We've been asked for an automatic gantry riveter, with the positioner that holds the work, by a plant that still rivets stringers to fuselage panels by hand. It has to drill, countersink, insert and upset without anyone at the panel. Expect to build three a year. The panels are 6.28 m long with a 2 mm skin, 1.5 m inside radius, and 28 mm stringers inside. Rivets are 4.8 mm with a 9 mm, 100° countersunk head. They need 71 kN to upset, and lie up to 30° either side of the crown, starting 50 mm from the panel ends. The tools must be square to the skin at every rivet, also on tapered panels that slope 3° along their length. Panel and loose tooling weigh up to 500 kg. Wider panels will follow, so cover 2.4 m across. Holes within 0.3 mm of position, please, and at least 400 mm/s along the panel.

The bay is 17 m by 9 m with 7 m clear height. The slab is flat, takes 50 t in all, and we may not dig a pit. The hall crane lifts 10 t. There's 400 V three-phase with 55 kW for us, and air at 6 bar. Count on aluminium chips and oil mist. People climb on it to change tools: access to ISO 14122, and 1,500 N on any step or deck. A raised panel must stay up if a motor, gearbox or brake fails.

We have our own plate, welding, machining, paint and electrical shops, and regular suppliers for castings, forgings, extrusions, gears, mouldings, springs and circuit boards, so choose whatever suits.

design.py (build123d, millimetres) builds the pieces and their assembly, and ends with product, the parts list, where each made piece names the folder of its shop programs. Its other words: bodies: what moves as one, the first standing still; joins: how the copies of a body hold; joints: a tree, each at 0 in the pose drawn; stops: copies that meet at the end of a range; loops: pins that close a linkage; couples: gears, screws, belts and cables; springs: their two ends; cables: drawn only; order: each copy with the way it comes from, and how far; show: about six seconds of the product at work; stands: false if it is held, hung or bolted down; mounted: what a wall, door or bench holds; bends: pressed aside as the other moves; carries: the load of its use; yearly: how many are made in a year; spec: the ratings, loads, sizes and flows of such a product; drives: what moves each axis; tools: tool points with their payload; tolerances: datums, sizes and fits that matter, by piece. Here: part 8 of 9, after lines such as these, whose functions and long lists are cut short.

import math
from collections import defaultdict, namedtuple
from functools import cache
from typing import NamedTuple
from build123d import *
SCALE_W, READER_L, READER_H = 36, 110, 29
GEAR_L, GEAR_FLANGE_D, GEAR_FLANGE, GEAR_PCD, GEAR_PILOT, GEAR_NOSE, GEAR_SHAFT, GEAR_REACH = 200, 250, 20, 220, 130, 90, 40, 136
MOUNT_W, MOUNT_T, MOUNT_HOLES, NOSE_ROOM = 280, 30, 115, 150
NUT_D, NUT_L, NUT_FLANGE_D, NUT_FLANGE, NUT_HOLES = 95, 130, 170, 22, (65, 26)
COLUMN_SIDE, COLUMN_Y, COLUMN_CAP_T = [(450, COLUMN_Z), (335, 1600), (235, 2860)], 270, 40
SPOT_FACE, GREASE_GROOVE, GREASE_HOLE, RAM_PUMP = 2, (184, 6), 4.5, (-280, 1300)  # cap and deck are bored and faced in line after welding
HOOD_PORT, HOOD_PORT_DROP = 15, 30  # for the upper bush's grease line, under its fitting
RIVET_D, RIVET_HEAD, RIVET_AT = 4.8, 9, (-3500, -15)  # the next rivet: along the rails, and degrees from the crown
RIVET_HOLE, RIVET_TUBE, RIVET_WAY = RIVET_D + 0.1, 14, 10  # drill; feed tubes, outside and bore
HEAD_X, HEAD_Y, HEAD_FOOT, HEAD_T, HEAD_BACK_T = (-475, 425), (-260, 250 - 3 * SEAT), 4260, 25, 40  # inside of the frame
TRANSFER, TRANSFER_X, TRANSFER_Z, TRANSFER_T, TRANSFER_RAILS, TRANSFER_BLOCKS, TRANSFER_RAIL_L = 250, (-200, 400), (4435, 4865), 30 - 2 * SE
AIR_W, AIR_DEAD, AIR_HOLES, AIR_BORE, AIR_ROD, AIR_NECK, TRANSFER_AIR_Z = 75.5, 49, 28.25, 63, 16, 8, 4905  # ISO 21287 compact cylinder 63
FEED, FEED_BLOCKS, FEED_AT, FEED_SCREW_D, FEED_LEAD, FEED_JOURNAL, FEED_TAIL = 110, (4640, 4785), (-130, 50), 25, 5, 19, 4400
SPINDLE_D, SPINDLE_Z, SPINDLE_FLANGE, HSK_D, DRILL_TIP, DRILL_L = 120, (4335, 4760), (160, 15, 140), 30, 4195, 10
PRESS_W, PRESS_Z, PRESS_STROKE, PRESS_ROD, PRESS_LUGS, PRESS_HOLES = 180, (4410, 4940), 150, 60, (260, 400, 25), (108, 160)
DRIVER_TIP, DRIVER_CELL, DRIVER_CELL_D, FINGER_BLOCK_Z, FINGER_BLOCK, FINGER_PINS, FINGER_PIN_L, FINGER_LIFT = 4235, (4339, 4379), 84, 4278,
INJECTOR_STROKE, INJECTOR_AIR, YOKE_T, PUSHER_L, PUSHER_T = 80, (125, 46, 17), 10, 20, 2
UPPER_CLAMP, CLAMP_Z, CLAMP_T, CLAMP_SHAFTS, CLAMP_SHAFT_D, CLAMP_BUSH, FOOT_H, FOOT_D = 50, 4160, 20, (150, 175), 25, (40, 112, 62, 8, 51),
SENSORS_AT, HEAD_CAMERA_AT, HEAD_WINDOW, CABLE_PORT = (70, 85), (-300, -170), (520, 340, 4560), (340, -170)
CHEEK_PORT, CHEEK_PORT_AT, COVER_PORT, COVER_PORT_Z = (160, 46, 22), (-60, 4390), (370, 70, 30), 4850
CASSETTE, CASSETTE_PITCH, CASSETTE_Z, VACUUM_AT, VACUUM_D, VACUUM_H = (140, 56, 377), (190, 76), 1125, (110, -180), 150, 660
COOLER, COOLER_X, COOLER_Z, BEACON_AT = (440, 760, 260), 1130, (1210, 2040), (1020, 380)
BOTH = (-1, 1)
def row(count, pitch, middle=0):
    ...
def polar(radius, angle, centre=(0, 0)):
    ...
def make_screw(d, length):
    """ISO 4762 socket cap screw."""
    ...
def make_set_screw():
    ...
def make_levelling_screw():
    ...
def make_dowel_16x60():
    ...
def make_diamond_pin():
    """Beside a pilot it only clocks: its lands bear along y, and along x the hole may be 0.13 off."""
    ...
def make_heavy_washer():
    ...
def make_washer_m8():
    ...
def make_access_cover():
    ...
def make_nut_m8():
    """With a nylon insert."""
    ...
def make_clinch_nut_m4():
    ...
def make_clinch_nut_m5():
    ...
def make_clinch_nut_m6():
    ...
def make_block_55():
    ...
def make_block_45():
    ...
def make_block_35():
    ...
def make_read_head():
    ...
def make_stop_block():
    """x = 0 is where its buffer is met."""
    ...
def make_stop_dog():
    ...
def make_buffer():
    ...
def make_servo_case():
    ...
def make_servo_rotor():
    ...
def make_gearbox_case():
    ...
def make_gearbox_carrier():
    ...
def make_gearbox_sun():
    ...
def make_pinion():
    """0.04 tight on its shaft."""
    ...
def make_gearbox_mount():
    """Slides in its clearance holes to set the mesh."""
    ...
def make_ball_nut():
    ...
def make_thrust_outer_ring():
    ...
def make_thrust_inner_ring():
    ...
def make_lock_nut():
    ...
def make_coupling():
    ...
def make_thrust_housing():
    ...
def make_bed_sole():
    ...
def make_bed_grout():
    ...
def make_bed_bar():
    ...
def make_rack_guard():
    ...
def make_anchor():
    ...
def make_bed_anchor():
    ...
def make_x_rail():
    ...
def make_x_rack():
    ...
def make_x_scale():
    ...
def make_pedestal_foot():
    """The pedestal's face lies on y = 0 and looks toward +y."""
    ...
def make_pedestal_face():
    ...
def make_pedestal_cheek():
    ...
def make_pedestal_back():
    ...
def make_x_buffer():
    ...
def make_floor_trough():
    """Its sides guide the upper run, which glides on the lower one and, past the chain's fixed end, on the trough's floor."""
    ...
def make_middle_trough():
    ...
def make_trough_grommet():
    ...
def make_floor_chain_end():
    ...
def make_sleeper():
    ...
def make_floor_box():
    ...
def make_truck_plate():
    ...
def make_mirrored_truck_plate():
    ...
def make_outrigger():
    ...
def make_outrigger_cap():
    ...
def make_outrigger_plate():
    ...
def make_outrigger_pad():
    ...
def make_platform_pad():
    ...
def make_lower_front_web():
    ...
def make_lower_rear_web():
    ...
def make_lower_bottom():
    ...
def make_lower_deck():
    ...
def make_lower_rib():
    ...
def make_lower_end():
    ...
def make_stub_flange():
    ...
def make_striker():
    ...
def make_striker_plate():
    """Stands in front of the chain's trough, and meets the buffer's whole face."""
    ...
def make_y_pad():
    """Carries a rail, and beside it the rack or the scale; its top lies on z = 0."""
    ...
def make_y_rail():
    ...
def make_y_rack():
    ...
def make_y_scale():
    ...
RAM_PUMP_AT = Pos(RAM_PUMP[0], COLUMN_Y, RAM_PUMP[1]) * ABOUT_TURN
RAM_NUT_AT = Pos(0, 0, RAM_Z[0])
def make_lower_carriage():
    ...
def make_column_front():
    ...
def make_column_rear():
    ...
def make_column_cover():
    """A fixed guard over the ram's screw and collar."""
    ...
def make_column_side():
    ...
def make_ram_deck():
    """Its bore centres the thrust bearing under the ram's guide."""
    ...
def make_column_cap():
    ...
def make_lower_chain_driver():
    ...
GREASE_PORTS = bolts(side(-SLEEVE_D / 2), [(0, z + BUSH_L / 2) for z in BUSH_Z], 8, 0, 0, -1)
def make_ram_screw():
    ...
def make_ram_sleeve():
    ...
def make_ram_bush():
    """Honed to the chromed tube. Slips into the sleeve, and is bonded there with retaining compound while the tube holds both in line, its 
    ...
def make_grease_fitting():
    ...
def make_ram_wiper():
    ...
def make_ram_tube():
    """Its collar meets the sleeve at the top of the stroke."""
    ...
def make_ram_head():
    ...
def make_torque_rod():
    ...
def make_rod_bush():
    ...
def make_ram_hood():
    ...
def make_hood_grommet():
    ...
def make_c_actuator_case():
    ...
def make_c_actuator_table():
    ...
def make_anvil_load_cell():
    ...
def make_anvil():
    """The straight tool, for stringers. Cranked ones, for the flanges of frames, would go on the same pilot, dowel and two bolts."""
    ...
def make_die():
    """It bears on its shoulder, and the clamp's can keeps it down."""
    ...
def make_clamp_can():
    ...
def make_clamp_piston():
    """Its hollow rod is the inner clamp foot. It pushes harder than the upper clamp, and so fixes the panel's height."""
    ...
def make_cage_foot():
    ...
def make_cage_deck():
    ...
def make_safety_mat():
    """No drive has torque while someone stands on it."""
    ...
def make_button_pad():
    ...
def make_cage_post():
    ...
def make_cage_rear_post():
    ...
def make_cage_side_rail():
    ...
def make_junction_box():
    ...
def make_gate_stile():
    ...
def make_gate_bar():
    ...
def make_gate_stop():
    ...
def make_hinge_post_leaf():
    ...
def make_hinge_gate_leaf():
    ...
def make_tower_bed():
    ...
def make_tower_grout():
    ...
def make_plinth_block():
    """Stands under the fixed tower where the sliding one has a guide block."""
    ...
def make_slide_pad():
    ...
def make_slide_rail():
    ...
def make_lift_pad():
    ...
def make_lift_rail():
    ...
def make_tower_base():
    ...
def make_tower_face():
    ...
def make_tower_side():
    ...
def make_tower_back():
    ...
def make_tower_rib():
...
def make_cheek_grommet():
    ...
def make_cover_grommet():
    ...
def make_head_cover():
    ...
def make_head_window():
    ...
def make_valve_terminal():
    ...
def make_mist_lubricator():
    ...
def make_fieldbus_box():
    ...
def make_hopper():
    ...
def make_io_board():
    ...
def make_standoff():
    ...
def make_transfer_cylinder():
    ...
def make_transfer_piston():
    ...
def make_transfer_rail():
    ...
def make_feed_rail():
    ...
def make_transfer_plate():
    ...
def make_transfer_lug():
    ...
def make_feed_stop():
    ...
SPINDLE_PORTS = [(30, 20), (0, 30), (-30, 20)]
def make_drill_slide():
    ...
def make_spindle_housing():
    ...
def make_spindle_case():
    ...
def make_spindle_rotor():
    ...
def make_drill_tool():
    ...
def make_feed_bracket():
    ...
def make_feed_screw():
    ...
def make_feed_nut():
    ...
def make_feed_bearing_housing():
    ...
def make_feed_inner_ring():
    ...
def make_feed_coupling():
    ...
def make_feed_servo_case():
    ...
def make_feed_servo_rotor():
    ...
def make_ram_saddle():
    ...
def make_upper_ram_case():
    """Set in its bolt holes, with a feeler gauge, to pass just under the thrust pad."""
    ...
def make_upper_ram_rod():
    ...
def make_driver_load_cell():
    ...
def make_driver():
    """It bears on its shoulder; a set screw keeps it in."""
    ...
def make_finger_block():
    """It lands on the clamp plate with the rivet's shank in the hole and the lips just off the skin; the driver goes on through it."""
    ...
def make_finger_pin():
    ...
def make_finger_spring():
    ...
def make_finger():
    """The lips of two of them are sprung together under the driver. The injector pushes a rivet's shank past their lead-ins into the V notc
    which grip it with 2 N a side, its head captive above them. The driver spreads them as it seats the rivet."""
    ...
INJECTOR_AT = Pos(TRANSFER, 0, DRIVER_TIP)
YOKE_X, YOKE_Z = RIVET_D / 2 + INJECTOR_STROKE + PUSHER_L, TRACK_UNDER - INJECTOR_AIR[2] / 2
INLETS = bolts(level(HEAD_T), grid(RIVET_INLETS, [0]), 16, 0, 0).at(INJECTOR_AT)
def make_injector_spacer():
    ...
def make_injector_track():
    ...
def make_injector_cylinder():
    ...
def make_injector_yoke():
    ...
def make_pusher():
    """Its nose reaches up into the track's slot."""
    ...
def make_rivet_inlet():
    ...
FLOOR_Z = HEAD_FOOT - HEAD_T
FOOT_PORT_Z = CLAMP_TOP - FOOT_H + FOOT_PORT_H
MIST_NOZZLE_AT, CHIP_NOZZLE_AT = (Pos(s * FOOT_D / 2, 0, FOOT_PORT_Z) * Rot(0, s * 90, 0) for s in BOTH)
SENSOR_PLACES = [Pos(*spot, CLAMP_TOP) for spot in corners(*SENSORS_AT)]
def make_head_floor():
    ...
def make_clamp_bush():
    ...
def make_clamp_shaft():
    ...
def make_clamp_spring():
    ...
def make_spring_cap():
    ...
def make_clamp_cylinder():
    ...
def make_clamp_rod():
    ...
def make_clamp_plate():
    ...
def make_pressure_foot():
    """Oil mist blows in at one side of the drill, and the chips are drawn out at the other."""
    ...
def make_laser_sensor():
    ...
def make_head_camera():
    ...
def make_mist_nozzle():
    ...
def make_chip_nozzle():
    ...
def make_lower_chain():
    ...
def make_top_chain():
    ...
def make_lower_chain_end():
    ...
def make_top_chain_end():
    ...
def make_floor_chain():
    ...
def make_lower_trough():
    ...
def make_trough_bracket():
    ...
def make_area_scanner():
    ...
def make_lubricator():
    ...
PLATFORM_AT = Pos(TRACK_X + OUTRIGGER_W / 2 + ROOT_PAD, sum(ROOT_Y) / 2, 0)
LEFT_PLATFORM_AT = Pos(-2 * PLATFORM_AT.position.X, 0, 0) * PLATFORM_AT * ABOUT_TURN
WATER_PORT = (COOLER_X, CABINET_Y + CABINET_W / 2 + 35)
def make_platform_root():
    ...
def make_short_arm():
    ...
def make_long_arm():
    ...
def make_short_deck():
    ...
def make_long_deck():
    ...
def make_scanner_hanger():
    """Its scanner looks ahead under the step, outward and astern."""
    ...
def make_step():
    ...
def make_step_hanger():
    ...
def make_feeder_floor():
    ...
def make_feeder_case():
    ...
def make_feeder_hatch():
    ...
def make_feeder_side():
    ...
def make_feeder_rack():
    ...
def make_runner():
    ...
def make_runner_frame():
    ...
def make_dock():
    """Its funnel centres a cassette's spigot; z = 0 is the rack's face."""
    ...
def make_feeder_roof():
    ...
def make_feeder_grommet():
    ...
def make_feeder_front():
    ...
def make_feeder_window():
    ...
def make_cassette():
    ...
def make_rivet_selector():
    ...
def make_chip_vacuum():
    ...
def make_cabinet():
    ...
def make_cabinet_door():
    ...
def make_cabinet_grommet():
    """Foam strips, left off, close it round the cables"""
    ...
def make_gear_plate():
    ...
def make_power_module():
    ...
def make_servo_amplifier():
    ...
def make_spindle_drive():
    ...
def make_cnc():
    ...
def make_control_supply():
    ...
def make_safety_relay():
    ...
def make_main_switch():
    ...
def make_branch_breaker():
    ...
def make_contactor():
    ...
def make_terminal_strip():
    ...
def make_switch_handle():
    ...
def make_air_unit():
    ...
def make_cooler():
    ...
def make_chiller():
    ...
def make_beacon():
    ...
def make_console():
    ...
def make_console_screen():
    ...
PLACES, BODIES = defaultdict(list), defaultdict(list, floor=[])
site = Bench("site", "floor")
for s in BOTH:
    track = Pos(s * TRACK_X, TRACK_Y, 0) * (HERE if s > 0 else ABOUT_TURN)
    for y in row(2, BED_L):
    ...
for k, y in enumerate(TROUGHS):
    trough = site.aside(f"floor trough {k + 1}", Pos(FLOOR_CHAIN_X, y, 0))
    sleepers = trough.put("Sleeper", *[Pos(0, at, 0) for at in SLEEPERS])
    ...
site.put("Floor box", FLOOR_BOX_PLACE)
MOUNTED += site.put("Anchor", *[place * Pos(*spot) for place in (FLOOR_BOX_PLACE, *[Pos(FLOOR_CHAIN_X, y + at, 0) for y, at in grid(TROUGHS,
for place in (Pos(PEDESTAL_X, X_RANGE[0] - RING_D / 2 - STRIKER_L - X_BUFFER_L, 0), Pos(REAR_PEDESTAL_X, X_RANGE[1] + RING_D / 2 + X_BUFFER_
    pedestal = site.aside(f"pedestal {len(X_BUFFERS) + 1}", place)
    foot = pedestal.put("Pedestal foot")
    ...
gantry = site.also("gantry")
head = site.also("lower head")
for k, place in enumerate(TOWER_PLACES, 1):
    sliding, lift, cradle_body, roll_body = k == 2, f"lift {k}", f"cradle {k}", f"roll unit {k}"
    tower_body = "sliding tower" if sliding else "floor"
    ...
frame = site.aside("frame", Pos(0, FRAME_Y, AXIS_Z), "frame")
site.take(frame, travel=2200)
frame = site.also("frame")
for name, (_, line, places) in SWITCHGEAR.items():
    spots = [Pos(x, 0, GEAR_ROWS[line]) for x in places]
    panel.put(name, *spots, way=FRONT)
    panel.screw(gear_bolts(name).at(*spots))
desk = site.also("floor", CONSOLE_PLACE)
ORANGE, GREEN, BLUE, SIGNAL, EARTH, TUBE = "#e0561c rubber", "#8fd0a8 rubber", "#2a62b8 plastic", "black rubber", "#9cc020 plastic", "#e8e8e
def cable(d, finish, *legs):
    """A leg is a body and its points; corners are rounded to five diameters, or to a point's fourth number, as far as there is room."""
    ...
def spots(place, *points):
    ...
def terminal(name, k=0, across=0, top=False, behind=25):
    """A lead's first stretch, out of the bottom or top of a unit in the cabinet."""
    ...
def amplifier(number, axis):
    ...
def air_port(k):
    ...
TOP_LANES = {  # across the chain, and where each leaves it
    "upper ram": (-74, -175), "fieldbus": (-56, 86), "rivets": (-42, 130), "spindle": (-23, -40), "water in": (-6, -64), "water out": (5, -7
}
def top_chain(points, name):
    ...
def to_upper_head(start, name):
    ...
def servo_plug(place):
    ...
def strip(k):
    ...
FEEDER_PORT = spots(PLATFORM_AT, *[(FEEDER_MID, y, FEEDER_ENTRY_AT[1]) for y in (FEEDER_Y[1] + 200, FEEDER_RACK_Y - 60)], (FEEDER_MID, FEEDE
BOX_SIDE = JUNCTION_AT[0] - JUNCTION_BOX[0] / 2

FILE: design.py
cable(6, SIGNAL, ("lower head", (BOX_SIDE, -330, 1200), (-440, -330, 1200), *spots(RAM_PUMP_AT, (160, -100, -100), (40, -100, -100), (40, -100, -50))))
GREASE_WAYS = [  # to the ball nut and the lower bush through a hole in the column's side, and to the upper bush through the hood
    [("lower head", (-310, -12, 2450), (-170, -12, 2440)), ("lower ram", *spots(RAM_NUT_AT, (-170, -20, -NUT_FLANGE / 2), (-NUT_FLANGE_D / 2, 0, -NUT_FLANGE / 2)))],
    [("lower head", (-310, 0, 2450), (-195, 0, 2445), *spots(GREASE_PORTS.seats[0], (0, 0, 80), (0, 0, 18)))],
    [("lower head", (-310, 12, 2450), *spots(GREASE_PORTS.seats[1], (0, -HOOD_PORT_DROP, 160), (0, -HOOD_PORT_DROP, 58), (0, 0, 32), (0, 0, 18)))],
]
for y, legs in zip(row(3, 12), GREASE_WAYS):
    cable(6, SIGNAL, ("lower head", *spots(RAM_PUMP_AT, (60, -60, y), (140, -60, y)), (-410, y, RAM_PUMP[1] + y), (-360, y, COLUMN_SIDE[1][1])), *legs)

# Upper head
ENTRY_X = {name: x for name, (_, x) in TOP_LANES.items()}
RAM_LOOP_Y, RAM_LOOP_Z, RAM_LOOP_R, RAM_PLUG_Z = (-225, -200), 4590, 75, PRESS_Z[1] - 100  # the ram's cable hangs in a U that the transfer closes; no other lead crosses the way of its moving leg
cable(20, ORANGE, *to_upper_head(amplifier(5, 1), "upper ram"), ("upper head", *[(ENTRY_X["upper ram"], RAM_LOOP_Y[0], z, RAM_LOOP_R) for z in (COVER_PORT_Z, RAM_LOOP_Z)]),
      ("transfer plate", *[(TRANSFER, y, z, RAM_LOOP_R) for y, z in zip(RAM_LOOP_Y, (RAM_LOOP_Z, RAM_PLUG_Z))], (TRANSFER, -PRESS_W / 2 - 30, RAM_PLUG_Z)))
cable(10, GREEN, *to_upper_head(strip(9), "fieldbus"), ("upper head", (86, -235, COVER_PORT_Z), (86, -235, 4935), (390, -235, 4935), (390, -235, 4720), *spots(BUS_BOX_AT, (50, -18, 90), (50, -18, 30))))
cable(6, BLUE, ("upper head", *spots(BUS_BOX_AT, (25, -18, 30), (25, -18, 90)), *spots(IO_AT, (52, -80, 50), (52, -24, 50), (52, -24, 19))))
cable(20, ORANGE, *to_upper_head(terminal("Spindle drive"), "spindle"), ("upper head", *[(ENTRY_X["spindle"], -195, z) for z in (COVER_PORT_Z, 4480)], (-280, -195, 4480), (-280, -190, 4910)), ("drill slide", (0, -30, 4910), (0, -30, SPINDLE_Z[1] + 30)))
for name, port, dx in zip(("water in", "water out"), SPINDLE_PORTS, BOTH):
    x, tap_at = TOP_LANES[name][1], spots(LEFT_PLATFORM_AT * Pos(*WATER_PORT), *[(7 * dx, 0, z) for z in (COOLER_Z[0] - COOLER[1] / 2, 250)])
    cable(8, BLUE, *to_upper_head(tap_at, name), ("upper head", (x, -175, COVER_PORT_Z), (x, -175, 4520), (x - 180, -175, 4520), (x - 180, -160, 4880 - 6 * dx)), ("drill slide", (*port, 4880 - 6 * dx), (*port, SPINDLE_Z[1] + 18)))
cable(12, ORANGE, *to_upper_head(amplifier(6, 1), "feed"), ("upper head", (ENTRY_X["feed"], -170, COVER_PORT_Z), (-115, -155, 4600), (-380, -155, 4600)), ("transfer plate", (FEED_AT[0], -110, 4870), (FEED_AT[0], FEED_AT[1] - 65, 4870)))
cable(10, BLUE, *to_upper_head(air_port(3), "air"), ("upper head", (-545, -330, COVER_PORT_Z), (-545, -60, 4760), (-545, -60, 4635)))
cable(20, ORANGE, *to_upper_head(amplifier(2, 1), "Y"), ("upper head", (-620, -330, COVER_PORT_Z - 40), (-620, 700, 4600), *servo_plug(UPPER_DRIVE_AT * Pos(0, 0, MOUNT_T + GEAR_L))))
cable(RIVET_TUBE, TUBE, *top_chain([*FEEDER_PORT[::-1], (3210, -700, 520), (3160, -290, 520)], "rivets"), ("upper head", *[(x, -228, COVER_PORT_Z) for x in (ENTRY_X["rivets"], INLETS.seats[0].position.X)], *spots(INLETS.seats[0], (0, -150, 120), (0, 0, 120), (0, 0, 16))))
VACUUM_HOSE = spots(PLATFORM_AT, (VACUUM_AT[0], VACUUM_AT[1] + VACUUM_D / 2, 640), (VACUUM_AT[0], 700, 640))
cable(22, SIGNAL, *top_chain([*VACUUM_HOSE, (3140, -600, 520), (3150, -190, 500)], "chips"), ("upper head", (-90, -400, 4500)), ("upper clamp", (220, -400, FOOT_PORT_Z), (220, 0, FOOT_PORT_Z), *spots(CHIP_NOZZLE_AT, (0, 0, 35))))
cable(RIVET_TUBE, TUBE, ("upper head", *spots(HOPPER_AT, (40, -105, -60), (40, -105, -230)), *spots(INLETS.seats[1], (0, 0, 130), (0, 0, 16))))
cable(6, BLUE, ("upper head", *spots(VALVES_AT, (-65, -20, 0), (-110, -20, 0)), *spots(MIST_AT, (90, -20, 0), (55, -20, 0))))
cable(6, BLUE, ("upper head", *spots(MIST_AT, (0, -40, -35), (0, -40, -270))), ("upper clamp", *spots(MIST_NOZZLE_AT, (0, 0, 200), (0, 0, 20))))


def from_socket(k):
    x, y = -41 + 24 * (k % 4), 22 if k > 3 else -22
    return "upper head", *spots(IO_AT, (x, y, 19), (x, y, 52 + 3 * k)), (375 - 3 * k, -175, HEAD_FOOT + 130)


for k, place in enumerate(SENSOR_PLACES):
    x, y, z = place.position
    cable(5, SIGNAL, from_socket(k), ("upper head", (CABLE_PORT[0] - 12 + 8 * k, CABLE_PORT[1], 4185), (300, y * 1.4, 4185)), ("upper clamp", (215, y * 1.4, z + 20), (x, y * 1.4, z + 20), (x, y + math.copysign(10, y), z + 20)))
cable(5, SIGNAL, from_socket(4), ("upper head", (200, -240, 4405), (-230, -240, 4405), (*HEAD_CAMERA_AT, 4420), (*HEAD_CAMERA_AT, HEAD_FOOT + 100)))
CELL_LEAD_Y, CELL_LOOP_X, CELL_LOOP_Y, CELL_LOOP_Z = -64, TRANSFER + 50, -112, (4430, 4590)  # the load cell's lead rises within the floor's opening; its loop pays out for transfer and stroke
cable(5, SIGNAL, from_socket(5)[:-1], ("upper head", *[(x, CELL_LOOP_Y, CELL_LOOP_Z[0]) for x in (CELL_LOOP_X + 50, CELL_LOOP_X)]),
      ("transfer plate", *[(x, CELL_LOOP_Y, CELL_LOOP_Z[1]) for x in (CELL_LOOP_X, TRANSFER)], *[(TRANSFER, y, PRESS_Z[0] - 8) for y in (CELL_LOOP_Y, CELL_LEAD_Y)]),
      ("upper ram", *[(TRANSFER, y, sum(DRIVER_CELL) / 2) for y in (CELL_LEAD_Y, -DRIVER_CELL_D / 2)]))


def to_injector(dx, dy, x):
    """Down through the floor's port to the side of the injector's cylinder."""
    port = (CABLE_PORT[0] + dx, CABLE_PORT[1] + dy)
    return (*port, 4290), (*port, FLOOR_Z + YOKE_Z - 6), *spots(INJECTOR_AT, (x, -70, YOKE_Z), (x, -INJECTOR_AIR[1] / 2, YOKE_Z))


def from_bus_box(k, out=62):
    x, z = 30 * (k % 4) - 45, 15 if k > 3 else -15
    return spots(BUS_BOX_AT, (x, -35, z), (x, -out, z))


cable(5, SIGNAL, from_socket(6), ("upper head", *to_injector(10, -14, 175)))
cable(6, SIGNAL, from_socket(7), ("upper head", (200, -246, 4380), (-250, -246, 4380), (-420, -140, 4390), (-545, -110, 4390), (-545, -110, 4485)))
cable(6, GREEN, ("upper head", *spots(IO_AT, (-6, 7, 19), (-6, 7, 100)), *from_bus_box(6)[::-1]))
cable(6, GREEN, ("upper head", *spots(IO_AT, (-6, -7, 19), (-6, -7, 85)), *from_bus_box(3, 85)[::-1]))
cable(6, SIGNAL, ("upper head", *from_bus_box(1), (363, -120, 4390), (490, -100, 4390), (490, -60, 4480), (490, -60, 4560)))
for k, s in ((2, -1), (0, 1)):  # position transmitters of the clamp cylinders
    cable(5, SIGNAL, ("upper head", *from_bus_box(k), (390, -110, 4275), *[(390, 125, 4275)] * (s > 0), (90, s * 125, 4275), (90, s * CLAMP_SHAFTS[1], 4310), (AIR_W / 2, s * CLAMP_SHAFTS[1], 4310)))
for k, x in ((4, -225), (5, -415)):  # reed switches of the transfer cylinder
    y = from_bus_box(k)[1][1]
    cable(5, SIGNAL, ("upper head", *from_bus_box(k), (355, y, HEAD_TOP - 10), (x, y, HEAD_TOP - 10), (x, 90, HEAD_TOP - 10), (x, 90, TRANSFER_AIR_Z), (x, 149, TRANSFER_AIR_Z)))
cable(6, GREEN, ("upper head", *from_bus_box(7), (350, -185, 4660), (290, -170, 4700), (290, -170, COVER_PORT_Z + 16), (108, -170, COVER_PORT_Z + 16), (108, -460, COVER_PORT_Z + 16), (150, -460, 5025), (130, -375, 5025), tuple((UPPER_READER_AT * Pos(-READER_L / 2, 0, -15)).position)))
AIR_WAYS = [  # both ends of the transfer cylinder and of the clamp cylinders, then both of the injector's, and the drawbar
    [("upper head", (-455, 60, TRANSFER_AIR_Z), (-455, 149, TRANSFER_AIR_Z))], [("upper head", (-455, 110, 4935), (-185, 110, 4935), (-185, 149, 4925))],
    *[[("upper head", (-455, y, z), (-90, y, z), (-AIR_W / 2, math.copysign(CLAMP_SHAFTS[1], y), z))] for y in (-130, 215) for z in (4285, 4340)],
    *[[("upper head", (-420, -242, z), (CABLE_PORT[0] + dx, -242, z), *to_injector(dx, 13, x))] for z, dx, x in ((4310, -6, 125), (4322, 6, 228))],
    [("upper head", (-455, -140, 4560), (-300, -140, 4925)), ("drill slide", (*SPINDLE_PORTS[2], 4925), (*SPINDLE_PORTS[2], SPINDLE_Z[1] + 18))],
]
for y, legs in zip(row(len(AIR_WAYS), 12, CHEEK_PORT_AT[0] + 10), AIR_WAYS):
    cable(8, BLUE, ("upper head", (-530, y, 4485), (-530, y, CHEEK_PORT_AT[1]), (-455, y, CHEEK_PORT_AT[1])), *legs)

if __name__ == "__main__":
    assembly = Compound(children=[
        *[place * make_bed_sole() for place in PLACES["Bed sole"]],  # Bed sole
        *[place * make_bed_bar() for place in PLACES["Bed bar"]],  # Bed bar
        *[place * make_levelling_screw() for place in PLACES["Levelling screw"]],  # Levelling screw
        *[place * make_bed_anchor() for place in PLACES["Bed anchor"]],  # Bed anchor
        *[place * make_bed_grout() for place in PLACES["Bed grout"]],  # Bed grout
        *[place * make_rack_guard() for place in PLACES["Rack guard"]],  # Rack guard
        *[place * make_x_rail() for place in PLACES["X rail"]],  # X rail
        *[place * make_block_55() for place in PLACES["Block 55"]],  # Block 55
        *[place * make_x_rack() for place in PLACES["X rack"]],  # X rack
        *[place * make_x_scale() for place in PLACES["X scale"]],  # X scale
        *[place * make_sleeper() for place in PLACES["Sleeper"]],  # Sleeper
        *[place * make_floor_trough() for place in PLACES["Floor trough"]],  # Floor trough
        PLACES["Middle trough"][0] * make_middle_trough(),  # Middle trough-1
        *[place * make_trough_grommet() for place in PLACES["Trough grommet"]],  # Trough grommet
        *[place * make_floor_chain_end() for place in PLACES["Floor chain end"]],  # Floor chain end
        PLACES["Floor box"][0] * make_floor_box(),  # Floor box-1
        *[place * make_anchor() for place in PLACES["Anchor"]],  # Anchor
        *[place * make_pedestal_foot() for place in PLACES["Pedestal foot"]],  # Pedestal foot
        *[place * make_pedestal_face() for place in PLACES["Pedestal face"]],  # Pedestal face
        *[place * make_pedestal_cheek() for place in PLACES["Pedestal cheek"]],  # Pedestal cheek
        *[place * make_pedestal_back() for place in PLACES["Pedestal back"]],  # Pedestal back
        *[place * make_x_buffer() for place in PLACES["X buffer"]],  # X buffer
        PLACES["Mirrored truck plate"][0] * make_mirrored_truck_plate(),  # Mirrored truck plate-1
        *[place * make_outrigger_plate() for place in PLACES["Outrigger plate"]],  # Outrigger plate
        *[place * make_outrigger() for place in PLACES["Outrigger"]],  # Outrigger
        *[place * make_outrigger_cap() for place in PLACES["Outrigger cap"]],  # Outrigger cap
        *[place * make_outrigger_pad() for place in PLACES["Outrigger pad"]],  # Outrigger pad
        *[place * make_platform_pad() for place in PLACES["Platform pad"]],  # Platform pad
        *[place * make_read_head() for place in PLACES["Read head"]],  # Read head

        PLACES["Truck plate"][0] * make_truck_plate(),  # Truck plate-1
        PLACES["Lower bottom"][0] * make_lower_bottom(),  # Lower bottom-1
        PLACES["Lower front web"][0] * make_lower_front_web(),  # Lower front web-1
        PLACES["Lower rear web"][0] * make_lower_rear_web(),  # Lower rear web-1
        *[place * make_lower_rib() for place in PLACES["Lower rib"]],  # Lower rib
        *[place * make_lower_end() for place in PLACES["Lower end"]],  # Lower end
        PLACES["Lower deck"][0] * make_lower_deck(),  # Lower deck-1
        *[place * make_stub_flange() for place in PLACES["Stub flange"]],  # Stub flange
        PLACES["Striker"][0] * make_striker(),  # Striker-1
        PLACES["Striker plate"][0] * make_striker_plate(),  # Striker plate-1
        *[place * make_y_pad() for place in PLACES["Y pad"]],  # Y pad
        *[place * make_stop_block() for place in PLACES["Stop block"]],  # Stop block
        *[place * make_buffer() for place in PLACES["Buffer"]],  # Buffer
        *[place * make_y_rail() for place in PLACES["Y rail"]],  # Y rail
        *[place * make_block_45() for place in PLACES["Block 45"]],  # Block 45
        *[place * make_y_scale() for place in PLACES["Y scale"]],  # Y scale
        *[place * make_y_rack() for place in PLACES["Y rack"]],  # Y rack
        PLACES["Lower trough"][0] * make_lower_trough(),  # Lower trough-1
        *[place * make_clinch_nut_m6() for place in PLACES["Clinch nut M6"]],  # Clinch nut M6
        *[place * make_trough_bracket() for place in PLACES["Trough bracket"]],  # Trough bracket
        *[place * make_access_cover() for place in PLACES["Access cover"]],  # Access cover
        PLACES["Lower chain"][0] * make_lower_chain(),  # Lower chain-1
        *[place * make_gearbox_mount() for place in PLACES["Gearbox mount"]],  # Gearbox mount
        *[place * make_gearbox_case() for place in PLACES["Gearbox case"]],  # Gearbox case
        *[place * make_gearbox_carrier() for place in PLACES["Gearbox carrier"]],  # Gearbox carrier
        *[place * make_gearbox_sun() for place in PLACES["Gearbox sun"]],  # Gearbox sun
        *[place * make_servo_case() for place in PLACES["Servo case"]],  # Servo case
        *[place * make_servo_rotor() for place in PLACES["Servo rotor"]],  # Servo rotor
        *[place * make_pinion() for place in PLACES["Pinion"]],  # Pinion
        PLACES["Lower carriage"][0] * make_lower_carriage(),  # Lower carriage-1
        *[place * make_stop_dog() for place in PLACES["Stop dog"]],  # Stop dog
        PLACES["Lower chain driver"][0] * make_lower_chain_driver(),  # Lower chain driver-1
        PLACES["Column front"][0] * make_column_front(),  # Column front-1
        PLACES["Column rear"][0] * make_column_rear(),  # Column rear-1
        PLACES["Ram deck"][0] * make_ram_deck(),  # Ram deck-1
        *[place * make_column_side() for place in PLACES["Column side"]],  # Column side
        PLACES["Column cap"][0] * make_column_cap(),  # Column cap-1
        PLACES["Lower chain end"][0] * make_lower_chain_end(),  # Lower chain end-1
        *[place * make_thrust_housing() for place in PLACES["Thrust housing"]],  # Thrust housing
        *[place * make_thrust_outer_ring() for place in PLACES["Thrust outer ring"]],  # Thrust outer ring
        *[place * make_thrust_inner_ring() for place in PLACES["Thrust inner ring"]],  # Thrust inner ring
        PLACES["Ram sleeve"][0] * make_ram_sleeve(),  # Ram sleeve-1
        *[place * make_ram_bush() for place in PLACES["Ram bush"]],  # Ram bush
        PLACES["Ram tube"][0] * make_ram_tube(),  # Ram tube-1
        PLACES["Ram wiper"][0] * make_ram_wiper(),  # Ram wiper-1
        *[place * make_ball_nut() for place in PLACES["Ball nut"]],  # Ball nut
        PLACES["Ram screw"][0] * make_ram_screw(),  # Ram screw-1
        *[place * make_grease_fitting() for place in PLACES["Grease fitting"]],  # Grease fitting
        *[place * make_lock_nut() for place in PLACES["Lock nut"]],  # Lock nut
        *[place * make_coupling() for place in PLACES["Coupling"]],  # Coupling
        PLACES["Rod bush"][0] * make_rod_bush(),  # Rod bush-1
        PLACES["Ram hood"][0] * make_ram_hood(),  # Ram hood-1
        PLACES["Hood grommet"][0] * make_hood_grommet(),  # Hood grommet-1
        PLACES["Torque rod"][0] * make_torque_rod(),  # Torque rod-1
        *[place * make_diamond_pin() for place in PLACES["Diamond pin"]],  # Diamond pin
        PLACES["Ram head"][0] * make_ram_head(),  # Ram head-1
        PLACES["C actuator case"][0] * make_c_actuator_case(),  # C actuator case-1
        PLACES["C actuator table"][0] * make_c_actuator_table(),  # C actuator table-1
        PLACES["Anvil load cell"][0] * make_anvil_load_cell(),  # Anvil load cell-1
        PLACES["Anvil"][0] * make_anvil(),  # Anvil-1
        PLACES["Die"][0] * make_die(),  # Die-1
        PLACES["Clamp can"][0] * make_clamp_can(),  # Clamp can-1
        PLACES["Clamp piston"][0] * make_clamp_piston(),  # Clamp piston-1
        PLACES["Junction box"][0] * make_junction_box(),  # Junction box-1
        *[place * make_lubricator() for place in PLACES["Lubricator"]],  # Lubricator
        *[place * make_column_cover() for place in PLACES["Column cover"]],  # Column cover
        PLACES["Cage foot"][0] * make_cage_foot(),  # Cage foot-1
        *[place * make_cage_post() for place in PLACES["Cage post"]],  # Cage post
        PLACES["Cage deck"][0] * make_cage_deck(),  # Cage deck-1
        *[place * make_cage_rear_post() for place in PLACES["Cage rear post"]],  # Cage rear post
        *[place * make_cage_side_rail() for place in PLACES["Cage side rail"]],  # Cage side rail
        PLACES["Button pad"][0] * make_button_pad(),  # Button pad-1
        *[place * make_gate_stop() for place in PLACES["Gate stop"]],  # Gate stop
        *[place * make_gate_stile() for place in PLACES["Gate stile"]],  # Gate stile
        *[place * make_gate_bar() for place in PLACES["Gate bar"]],  # Gate bar
        *[place * make_hinge_post_leaf() for place in PLACES["Hinge post leaf"]],  # Hinge post leaf
        *[place * make_hinge_gate_leaf() for place in PLACES["Hinge gate leaf"]],  # Hinge gate leaf
        *[place * make_stop_box() for place in PLACES["Stop box"]],  # Stop box
        *[place * make_stop_button() for place in PLACES["Stop button"]],  # Stop button
        PLACES["Safety mat"][0] * make_safety_mat(),  # Safety mat-1
        *[place * make_tower_bed() for place in PLACES["Tower bed"]],  # Tower bed
        *[place * make_plinth_block() for place in PLACES["Plinth block"]],  # Plinth block
        *[place * make_tower_grout() for place in PLACES["Tower grout"]],  # Tower grout
        *[place * make_tower_base() for place in PLACES["Tower base"]],  # Tower base
        *[place * make_tower_face() for place in PLACES["Tower face"]],  # Tower face
        *[place * make_tower_side() for place in PLACES["Tower side"]],  # Tower side
        *[place * make_tower_rib() for place in PLACES["Tower rib"]],  # Tower rib
        *[place * make_tail_deck() for place in PLACES["Tail deck"]],  # Tail deck
        *[place * make_tower_back() for place in PLACES["Tower back"]],  # Tower back
        *[place * make_tower_top() for place in PLACES["Tower top"]],  # Tower top
        *[place * make_lift_pad() for place in PLACES["Lift pad"]],  # Lift pad
        *[place * make_lift_rail() for place in PLACES["Lift rail"]],  # Lift rail
        *[place * make_tail_housing() for place in PLACES["Tail housing"]],  # Tail housing
        *[place * make_tail_inner_ring() for place in PLACES["Tail inner ring"]],  # Tail inner ring
        *[place * make_lift_screw() for place in PLACES["Lift screw"]],  # Lift screw
        *[place * make_lift_brake_case() for place in PLACES["Lift brake case"]],  # Lift brake case
        *[place * make_lift_brake_rotor() for place in PLACES["Lift brake rotor"]],  # Lift brake rotor
        *[place * make_cradle_back() for place in PLACES["Cradle back"]],  # Cradle back
        *[place * make_cradle_cheek() for place in PLACES["Cradle cheek"]],  # Cradle cheek
        *[place * make_cradle_floor() for place in PLACES["Cradle floor"]],  # Cradle floor
        *[place * make_pillow_seat() for place in PLACES["Pillow seat"]],  # Pillow seat
        *[place * make_nut_fork() for place in PLACES["Nut fork"]],  # Nut fork
        *[place * make_fork_gusset() for place in PLACES["Fork gusset"]],  # Fork gusset
        *[place * make_roll_plate() for place in PLACES["Roll plate"]],  # Roll plate
        *[place * make_roll_side() for place in PLACES["Roll side"]],  # Roll side
        *[place * make_roll_lid() for place in PLACES["Roll lid"]],  # Roll lid
        *[place * make_trunnion() for place in PLACES["Trunnion"]],  # Trunnion
        *[place * make_pillow_housing() for place in PLACES["Pillow housing"]],  # Pillow housing
        *[place * make_pillow_inner_ring() for place in PLACES["Pillow inner ring"]],  # Pillow inner ring
        *[place * make_reducer_case() for place in PLACES["Reducer case"]],  # Reducer case
        *[place * make_reducer_output() for place in PLACES["Reducer output"]],  # Reducer output
        *[place * make_reducer_input() for place in PLACES["Reducer input"]],  # Reducer input
        *[place * make_roll_outer_ring() for place in PLACES["Roll outer ring"]],  # Roll outer ring
        *[place * make_roll_inner_ring() for place in PLACES["Roll inner ring"]],  # Roll inner ring
        *[place * make_roll_shim() for place in PLACES["Roll shim"]],  # Roll shim
        *[place * make_roll_shaft() for place in PLACES["Roll shaft"]],  # Roll shaft
        *[place * make_dowel_16x60() for place in PLACES["Dowel 16x60"]],  # Dowel 16x60
        *[place * make_roll_flange() for place in PLACES["Roll flange"]],  # Roll flange
        *[place * make_slide_pad() for place in PLACES["Slide pad"]],  # Slide pad
        *[place * make_slide_rail() for place in PLACES["Slide rail"]],  # Slide rail
        *[place * make_wing_bracket() for place in PLACES["Wing bracket"]],  # Wing bracket
        *[place * make_wing_deck() for place in PLACES["Wing deck"]],  # Wing deck
        *[place * make_wing_post() for place in PLACES["Wing post"]],  # Wing post
        *[place * make_wing_rail() for place in PLACES["Wing rail"]],  # Wing rail
        *[place * make_wing_end_rail() for place in PLACES["Wing end rail"]],  # Wing end rail
        *[place * make_long_web() for place in PLACES["Long web"]],  # Long web
        *[place * make_long_bottom() for place in PLACES["Long bottom"]],  # Long bottom
        *[place * make_long_rib() for place in PLACES["Long rib"]],  # Long rib
        *[place * make_mirrored_long_shell() for place in PLACES["Mirrored long shell"]],  # Mirrored long shell
        *[place * make_long_flange() for place in PLACES["Long flange"]],  # Long flange
        *[place * make_board_seat() for place in PLACES["Board seat"]],  # Board seat
        *[place * make_long_shell() for place in PLACES["Long shell"]],  # Long shell
        *[place * make_end_lid() for place in PLACES["End lid"]],  # End lid
        *[place * make_end_web() for place in PLACES["End web"]],  # End web
        *[place * make_end_shell() for place in PLACES["End shell"]],  # End shell
        *[place * make_end_flange() for place in PLACES["End flange"]],  # End flange
        *[place * make_end_disc() for place in PLACES["End disc"]],  # End disc
        *[place * make_end_cover() for place in PLACES["End cover"]],  # End cover
        PLACES["Contour board"][0] * make_contour_board(),  # Contour board-1
        *[place * make_contour_board() for place in PLACES["Middle board"]],  # Middle board
        PLACES["Panel"][0] * make_panel(),  # Panel-1
        *[place * make_foot_flange() for place in PLACES["Foot flange"]],  # Foot flange
        *[place * make_upright_web() for place in PLACES["Upright web"]],  # Upright web
        *[place * make_upright_rear_web() for place in PLACES["Upright rear web"]],  # Upright rear web
        *[place * make_upright_inner_skin() for place in PLACES["Upright inner skin"]],  # Upright inner skin
        *[place * make_upright_rib() for place in PLACES["Upright rib"]],  # Upright rib
        *[place * make_upright_outer_skin() for place in PLACES["Upright outer skin"]],  # Upright outer skin
        *[place * make_head_flange() for place in PLACES["Head flange"]],  # Head flange
        *[place * make_strut_pad() for place in PLACES["Strut pad"]],  # Strut pad
        PLACES["Grab handle"][0] * make_grab_handle(),  # Grab handle-1
        *[place * make_work_lamp() for place in PLACES["Work lamp"]],  # Work lamp
        *[place * make_warning_lamp() for place in PLACES["Warning lamp"]],  # Warning lamp
        *[place * make_strut_foot() for place in PLACES["Strut foot"]],  # Strut foot
        *[place * make_strut_side() for place in PLACES["Strut side"]],  # Strut side
        *[place * make_strut_rear() for place in PLACES["Strut rear"]],  # Strut rear
        *[place * make_strut_front() for place in PLACES["Strut front"]],  # Strut front
        *[place * make_strut_head() for place in PLACES["Strut head"]],  # Strut head
        *[place * make_heavy_washer() for place in PLACES["Heavy washer"]],  # Heavy washer
        *[place * make_tray_lug() for place in PLACES["Tray lug"]],  # Tray lug
        PLACES["Top bottom"][0] * make_top_bottom(),  # Top bottom-1
        PLACES["Top front web"][0] * make_top_front_web(),  # Top front web-1
        PLACES["Top rear web"][0] * make_top_rear_web(),  # Top rear web-1
        *[place * make_top_rib() for place in PLACES["Top rib"]],  # Top rib
        PLACES["Top lid"][0] * make_top_lid(),  # Top lid-1
        *[place * make_top_flange() for place in PLACES["Top flange"]],  # Top flange
        *[place * make_flange_gusset() for place in PLACES["Flange gusset"]],  # Flange gusset
        *[place * make_lifting_lug() for place in PLACES["Lifting lug"]],  # Lifting lug
        *[place * make_tray_post() for place in PLACES["Tray post"]],  # Tray post
        PLACES["Chain shelf"][0] * make_chain_shelf(),  # Chain shelf-1
        PLACES["Top chain"][0] * make_top_chain(),  # Top chain-1
        PLACES["Upper carriage"][0] * make_upper_carriage(),  # Upper carriage-1
        PLACES["Upper chain driver"][0] * make_upper_chain_driver(),  # Upper chain driver-1
        PLACES["Head back"][0] * make_head_back(),  # Head back-1
        PLACES["Head left cheek"][0] * make_head_left_cheek(),  # Head left cheek-1
        PLACES["Head right cheek"][0] * make_head_right_cheek(),  # Head right cheek-1
        *[place * make_cheek_grommet() for place in PLACES["Cheek grommet"]],  # Cheek grommet
        PLACES["Thrust pad"][0] * make_thrust_pad(),  # Thrust pad-1
        PLACES["Top chain end"][0] * make_top_chain_end(),  # Top chain end-1
        *[place * make_transfer_rail() for place in PLACES["Transfer rail"]],  # Transfer rail
        *[place * make_block_35() for place in PLACES["Block 35"]],  # Block 35
        *[place * make_standoff() for place in PLACES["Standoff"]],  # Standoff
        PLACES["IO board"][0] * make_io_board(),  # IO board-1
        PLACES["Valve terminal"][0] * make_valve_terminal(),  # Valve terminal-1
        PLACES["Hopper"][0] * make_hopper(),  # Hopper-1
        PLACES["Mist lubricator"][0] * make_mist_lubricator(),  # Mist lubricator-1
        PLACES["Transfer plate"][0] * make_transfer_plate(),  # Transfer plate-1
        PLACES["Transfer lug"][0] * make_transfer_lug(),  # Transfer lug-1
        PLACES["Feed rail"][0] * make_feed_rail(),  # Feed rail-1
        PLACES["Fieldbus box"][0] * make_fieldbus_box(),  # Fieldbus box-1
        PLACES["Transfer cylinder"][0] * make_transfer_cylinder(),  # Transfer cylinder-1
        PLACES["Transfer piston"][0] * make_transfer_piston(),  # Transfer piston-1
        *[place * make_end_stop() for place in PLACES["End stop"]],  # End stop
        PLACES["Spindle housing"][0] * make_spindle_housing(),  # Spindle housing-1
        PLACES["Drill slide"][0] * make_drill_slide(),  # Drill slide-1
        PLACES["Feed nut"][0] * make_feed_nut(),  # Feed nut-1
        PLACES["Feed screw"][0] * make_feed_screw(),  # Feed screw-1
        PLACES["Feed bracket"][0] * make_feed_bracket(),  # Feed bracket-1
        PLACES["Feed bearing housing"][0] * make_feed_bearing_housing(),  # Feed bearing housing-1
        PLACES["Feed inner ring"][0] * make_feed_inner_ring(),  # Feed inner ring-1
        PLACES["Feed coupling"][0] * make_feed_coupling(),  # Feed coupling-1
        PLACES["Feed servo case"][0] * make_feed_servo_case(),  # Feed servo case-1
        PLACES["Feed servo rotor"][0] * make_feed_servo_rotor(),  # Feed servo rotor-1
        PLACES["Feed stop"][0] * make_feed_stop(),  # Feed stop-1
        PLACES["Spindle case"][0] * make_spindle_case(),  # Spindle case-1
        PLACES["Spindle rotor"][0] * make_spindle_rotor(),  # Spindle rotor-1
        PLACES["Drill tool"][0] * make_drill_tool(),  # Drill tool-1
        PLACES["Ram saddle"][0] * make_ram_saddle(),  # Ram saddle-1
        PLACES["Upper ram case"][0] * make_upper_ram_case(),  # Upper ram case-1
        PLACES["Upper ram rod"][0] * make_upper_ram_rod(),  # Upper ram rod-1
        PLACES["Driver load cell"][0] * make_driver_load_cell(),  # Driver load cell-1
        PLACES["Driver"][0] * make_driver(),  # Driver-1
        PLACES["Set screw"][0] * make_set_screw(),  # Set screw-1
        *[place * make_finger_spring() for place in PLACES["Finger spring"]],  # Finger spring
        PLACES["Finger block"][0] * make_finger_block(),  # Finger block-1
        *[place * make_finger_pin() for place in PLACES["Finger pin"]],  # Finger pin
        *[place * make_finger() for place in PLACES["Finger"]],  # Finger
        PLACES["Head floor"][0] * make_head_floor(),  # Head floor-1
        *[place * make_clamp_bush() for place in PLACES["Clamp bush"]],  # Clamp bush
        *[place * make_clamp_cylinder() for place in PLACES["Clamp cylinder"]],  # Clamp cylinder
        *[place * make_clamp_rod() for place in PLACES["Clamp rod"]],  # Clamp rod
        PLACES["Head camera"][0] * make_head_camera(),  # Head camera-1
        *[place * make_rivet_inlet() for place in PLACES["Rivet inlet"]],  # Rivet inlet
        PLACES["Injector spacer"][0] * make_injector_spacer(),  # Injector spacer-1
        PLACES["Injector track"][0] * make_injector_track(),  # Injector track-1
        PLACES["Injector cylinder"][0] * make_injector_cylinder(),  # Injector cylinder-1
        PLACES["Injector yoke"][0] * make_injector_yoke(),  # Injector yoke-1
        PLACES["Pusher"][0] * make_pusher(),  # Pusher-1
        PLACES["Clamp plate"][0] * make_clamp_plate(),  # Clamp plate-1
        PLACES["Pressure foot"][0] * make_pressure_foot(),  # Pressure foot-1
        PLACES["Chip nozzle"][0] * make_chip_nozzle(),  # Chip nozzle-1
        PLACES["Mist nozzle"][0] * make_mist_nozzle(),  # Mist nozzle-1
        *[place * make_laser_sensor() for place in PLACES["Laser sensor"]],  # Laser sensor
        *[place * make_clamp_shaft() for place in PLACES["Clamp shaft"]],  # Clamp shaft
        *[place * make_clamp_spring() for place in PLACES["Clamp spring"]],  # Clamp spring
        *[place * make_spring_cap() for place in PLACES["Spring cap"]],  # Spring cap
        PLACES["Head cover"][0] * make_head_cover(),  # Head cover-1
        *[place * make_clinch_nut_m4() for place in PLACES["Clinch nut M4"]],  # Clinch nut M4
        PLACES["Cover grommet"][0] * make_cover_grommet(),  # Cover grommet-1
        PLACES["Head window"][0] * make_head_window(),  # Head window-1
        *[place * make_tray_top_rail() for place in PLACES["Tray top rail"]],  # Tray top rail
        *[place * make_tray_bend_rail() for place in PLACES["Tray bend rail"]],  # Tray bend rail
        *[place * make_tray_down_rail() for place in PLACES["Tray down rail"]],  # Tray down rail
        *[place * make_tray_rung() for place in PLACES["Tray rung"]],  # Tray rung
        *[place * make_overview_camera() for place in PLACES["Overview camera"]],  # Overview camera
        PLACES["Floor chain"][0] * make_floor_chain(),  # Floor chain-1
        *[place * make_area_scanner() for place in PLACES["Area scanner"]],  # Area scanner
        *[place * make_platform_root() for place in PLACES["Platform root"]],  # Platform root
        *[place * make_short_arm() for place in PLACES["Short arm"]],  # Short arm
        PLACES["Short deck"][0] * make_short_deck(),  # Short deck-1
        *[place * make_step_hanger() for place in PLACES["Step hanger"]],  # Step hanger
        PLACES["Step"][0] * make_step(),  # Step-1
        PLACES["Scanner hanger"][0] * make_scanner_hanger(),  # Scanner hanger-1
        *[place * make_long_arm() for place in PLACES["Long arm"]],  # Long arm
        PLACES["Long deck"][0] * make_long_deck(),  # Long deck-1
        PLACES["Chip vacuum"][0] * make_chip_vacuum(),  # Chip vacuum-1
        *[place * make_nut_m8() for place in PLACES["Nut M8"]],  # Nut M8
        PLACES["Feeder floor"][0] * make_feeder_floor(),  # Feeder floor-1
        PLACES["Feeder case"][0] * make_feeder_case(),  # Feeder case-1
        PLACES["Feeder side"][0] * make_feeder_side(),  # Feeder side-1
        *[place * make_clinch_nut_m5() for place in PLACES["Clinch nut M5"]],  # Clinch nut M5
        PLACES["Feeder rack"][0] * make_feeder_rack(),  # Feeder rack-1
        *[place * make_runner() for place in PLACES["Runner"]],  # Runner
        PLACES["Runner frame"][0] * make_runner_frame(),  # Runner frame-1
        PLACES["Feeder roof"][0] * make_feeder_roof(),  # Feeder roof-1
        *[place * make_feeder_grommet() for place in PLACES["Feeder grommet"]],  # Feeder grommet
        PLACES["Rivet selector"][0] * make_rivet_selector(),  # Rivet selector-1
        *[place * make_dock() for place in PLACES["Dock"]],  # Dock
        *[place * make_feeder_hatch() for place in PLACES["Feeder hatch"]],  # Feeder hatch
        PLACES["Feeder front"][0] * make_feeder_front(),  # Feeder front-1
        PLACES["Feeder window"][0] * make_feeder_window(),  # Feeder window-1
        *[place * make_cassette() for place in PLACES["Cassette"]],  # Cassette
        PLACES["Cabinet"][0] * make_cabinet(),  # Cabinet-1
        PLACES["Cabinet grommet"][0] * make_cabinet_grommet(),  # Cabinet grommet-1
        PLACES["Gear plate"][0] * make_gear_plate(),  # Gear plate-1
        *[place * make_washer_m8() for place in PLACES["Washer M8"]],  # Washer M8
        PLACES["Power module"][0] * make_power_module(),  # Power module-1
        *[place * make_servo_amplifier() for place in PLACES["Servo amplifier"]],  # Servo amplifier
        PLACES["Spindle drive"][0] * make_spindle_drive(),  # Spindle drive-1
        PLACES["CNC"][0] * make_cnc(),  # CNC-1
        *[place * make_control_supply() for place in PLACES["Control supply"]],  # Control supply
        PLACES["Safety relay"][0] * make_safety_relay(),  # Safety relay-1
        PLACES["Main switch"][0] * make_main_switch(),  # Main switch-1
        *[place * make_branch_breaker() for place in PLACES["Branch breaker"]],  # Branch breaker
        *[place * make_contactor() for place in PLACES["Contactor"]],  # Contactor
        PLACES["Terminal strip"][0] * make_terminal_strip(),  # Terminal strip-1
        PLACES["Chiller"][0] * make_chiller(),  # Chiller-1
        PLACES["Cooler"][0] * make_cooler(),  # Cooler-1
        PLACES["Switch handle"][0] * make_switch_handle(),  # Switch handle-1
        PLACES["Air unit"][0] * make_air_unit(),  # Air unit-1
        PLACES["Beacon"][0] * make_beacon(),  # Beacon-1
        *[place * make_cabinet_door() for place in PLACES["Cabinet door"]],  # Cabinet door
        PLACES["Console"][0] * make_console(),  # Console-1
        PLACES["Console screen"][0] * make_console_screen(),  # Console screen-1
        *[place * make_screw(3, 5) for place in PLACES["Screw M3x5"]],  # Screw M3x5
        *[place * make_screw(3, 6) for place in PLACES["Screw M3x6"]],  # Screw M3x6
        *[place * make_screw(3, 8) for place in PLACES["Screw M3x8"]],  # Screw M3x8
        *[place * make_screw(4, 10) for place in PLACES["Screw M4x10"]],  # Screw M4x10
        *[place * make_screw(4, 12) for place in PLACES["Screw M4x12"]],  # Screw M4x12
        *[place * make_screw(4, 35) for place in PLACES["Screw M4x35"]],  # Screw M4x35
        *[place * make_screw(5, 8) for place in PLACES["Screw M5x8"]],  # Screw M5x8
        *[place * make_screw(5, 10) for place in PLACES["Screw M5x10"]],  # Screw M5x10
        *[place * make_screw(5, 12) for place in PLACES["Screw M5x12"]],  # Screw M5x12
        *[place * make_screw(5, 16) for place in PLACES["Screw M5x16"]],  # Screw M5x16
        *[place * make_screw(5, 20) for place in PLACES["Screw M5x20"]],  # Screw M5x20
        *[place * make_screw(6, 8) for place in PLACES["Screw M6x8"]],  # Screw M6x8
        *[place * make_screw(6, 12) for place in PLACES["Screw M6x12"]],  # Screw M6x12
        *[place * make_screw(6, 14) for place in PLACES["Screw M6x14"]],  # Screw M6x14
        *[place * make_screw(6, 16) for place in PLACES["Screw M6x16"]],  # Screw M6x16
        *[place * make_screw(6, 25) for place in PLACES["Screw M6x25"]],  # Screw M6x25
        *[place * make_screw(6, 35) for place in PLACES["Screw M6x35"]],  # Screw M6x35
        *[place * make_screw(6, 50) for place in PLACES["Screw M6x50"]],  # Screw M6x50
        *[place * make_screw(6, 60) for place in PLACES["Screw M6x60"]],  # Screw M6x60
        *[place * make_screw(8, 16) for place in PLACES["Screw M8x16"]],  # Screw M8x16
        *[place * make_screw(8, 20) for place in PLACES["Screw M8x20"]],  # Screw M8x20
        *[place * make_screw(8, 25) for place in PLACES["Screw M8x25"]],  # Screw M8x25
        *[place * make_screw(8, 30) for place in PLACES["Screw M8x30"]],  # Screw M8x30
        *[place * make_screw(8, 35) for place in PLACES["Screw M8x35"]],  # Screw M8x35
        *[place * make_screw(8, 40) for place in PLACES["Screw M8x40"]],  # Screw M8x40
        *[place * make_screw(8, 45) for place in PLACES["Screw M8x45"]],  # Screw M8x45
        *[place * make_screw(8, 80) for place in PLACES["Screw M8x80"]],  # Screw M8x80
        *[place * make_screw(8, 100) for place in PLACES["Screw M8x100"]],  # Screw M8x100
        *[place * make_screw(10, 20) for place in PLACES["Screw M10x20"]],  # Screw M10x20
        *[place * make_screw(10, 25) for place in PLACES["Screw M10x25"]],  # Screw M10x25
        *[place * make_screw(10, 30) for place in PLACES["Screw M10x30"]],  # Screw M10x30
        *[place * make_screw(10, 35) for place in PLACES["Screw M10x35"]],  # Screw M10x35
        *[place * make_screw(10, 45) for place in PLACES["Screw M10x45"]],  # Screw M10x45
        *[place * make_screw(10, 70) for place in PLACES["Screw M10x70"]],  # Screw M10x70
        *[place * make_screw(12, 25) for place in PLACES["Screw M12x25"]],  # Screw M12x25
        *[place * make_screw(12, 35) for place in PLACES["Screw M12x35"]],  # Screw M12x35
        *[place * make_screw(12, 40) for place in PLACES["Screw M12x40"]],  # Screw M12x40
        *[place * make_screw(12, 45) for place in PLACES["Screw M12x45"]],  # Screw M12x45
        *[place * make_screw(12, 55) for place in PLACES["Screw M12x55"]],  # Screw M12x55
        *[place * make_screw(12, 65) for place in PLACES["Screw M12x65"]],  # Screw M12x65
        *[place * make_screw(12, 80) for place in PLACES["Screw M12x80"]],  # Screw M12x80
        *[place * make_screw(14, 45) for place in PLACES["Screw M14x45"]],  # Screw M14x45
        *[place * make_screw(14, 60) for place in PLACES["Screw M14x60"]],  # Screw M14x60
        *[place * make_screw(16, 40) for place in PLACES["Screw M16x40"]],  # Screw M16x40
        *[place * make_screw(16, 50) for place in PLACES["Screw M16x50"]],  # Screw M16x50
        *[place * make_screw(16, 55) for place in PLACES["Screw M16x55"]],  # Screw M16x55
        *[place * make_screw(16, 60) for place in PLACES["Screw M16x60"]],  # Screw M16x60
        *[place * make_screw(16, 70) for place in PLACES["Screw M16x70"]],  # Screw M16x70
        *[place * make_screw(16, 75) for place in PLACES["Screw M16x75"]],  # Screw M16x75
        *[place * make_screw(16, 90) for place in PLACES["Screw M16x90"]],  # Screw M16x90
        *[place * make_screw(16, 130) for place in PLACES["Screw M16x130"]],  # Screw M16x130
        *[place * make_screw(20, 55) for place in PLACES["Screw M20x55"]],  # Screw M20x55
        *[place * make_screw(20, 60) for place in PLACES["Screw M20x60"]],  # Screw M20x60
        *[place * make_screw(20, 65) for place in PLACES["Screw M20x65"]],  # Screw M20x65
        *[place * make_screw(20, 75) for place in PLACES["Screw M20x75"]],  # Screw M20x75
    ])

SHOW_X, SHOW_ROLL = RIVET_AT[0], -RIVET_AT[1]
SHOW_Y, SHOW_LIFT = polar(-SKIN_CENTRE[1], 90 + SHOW_ROLL, SKIN_CENTRE)
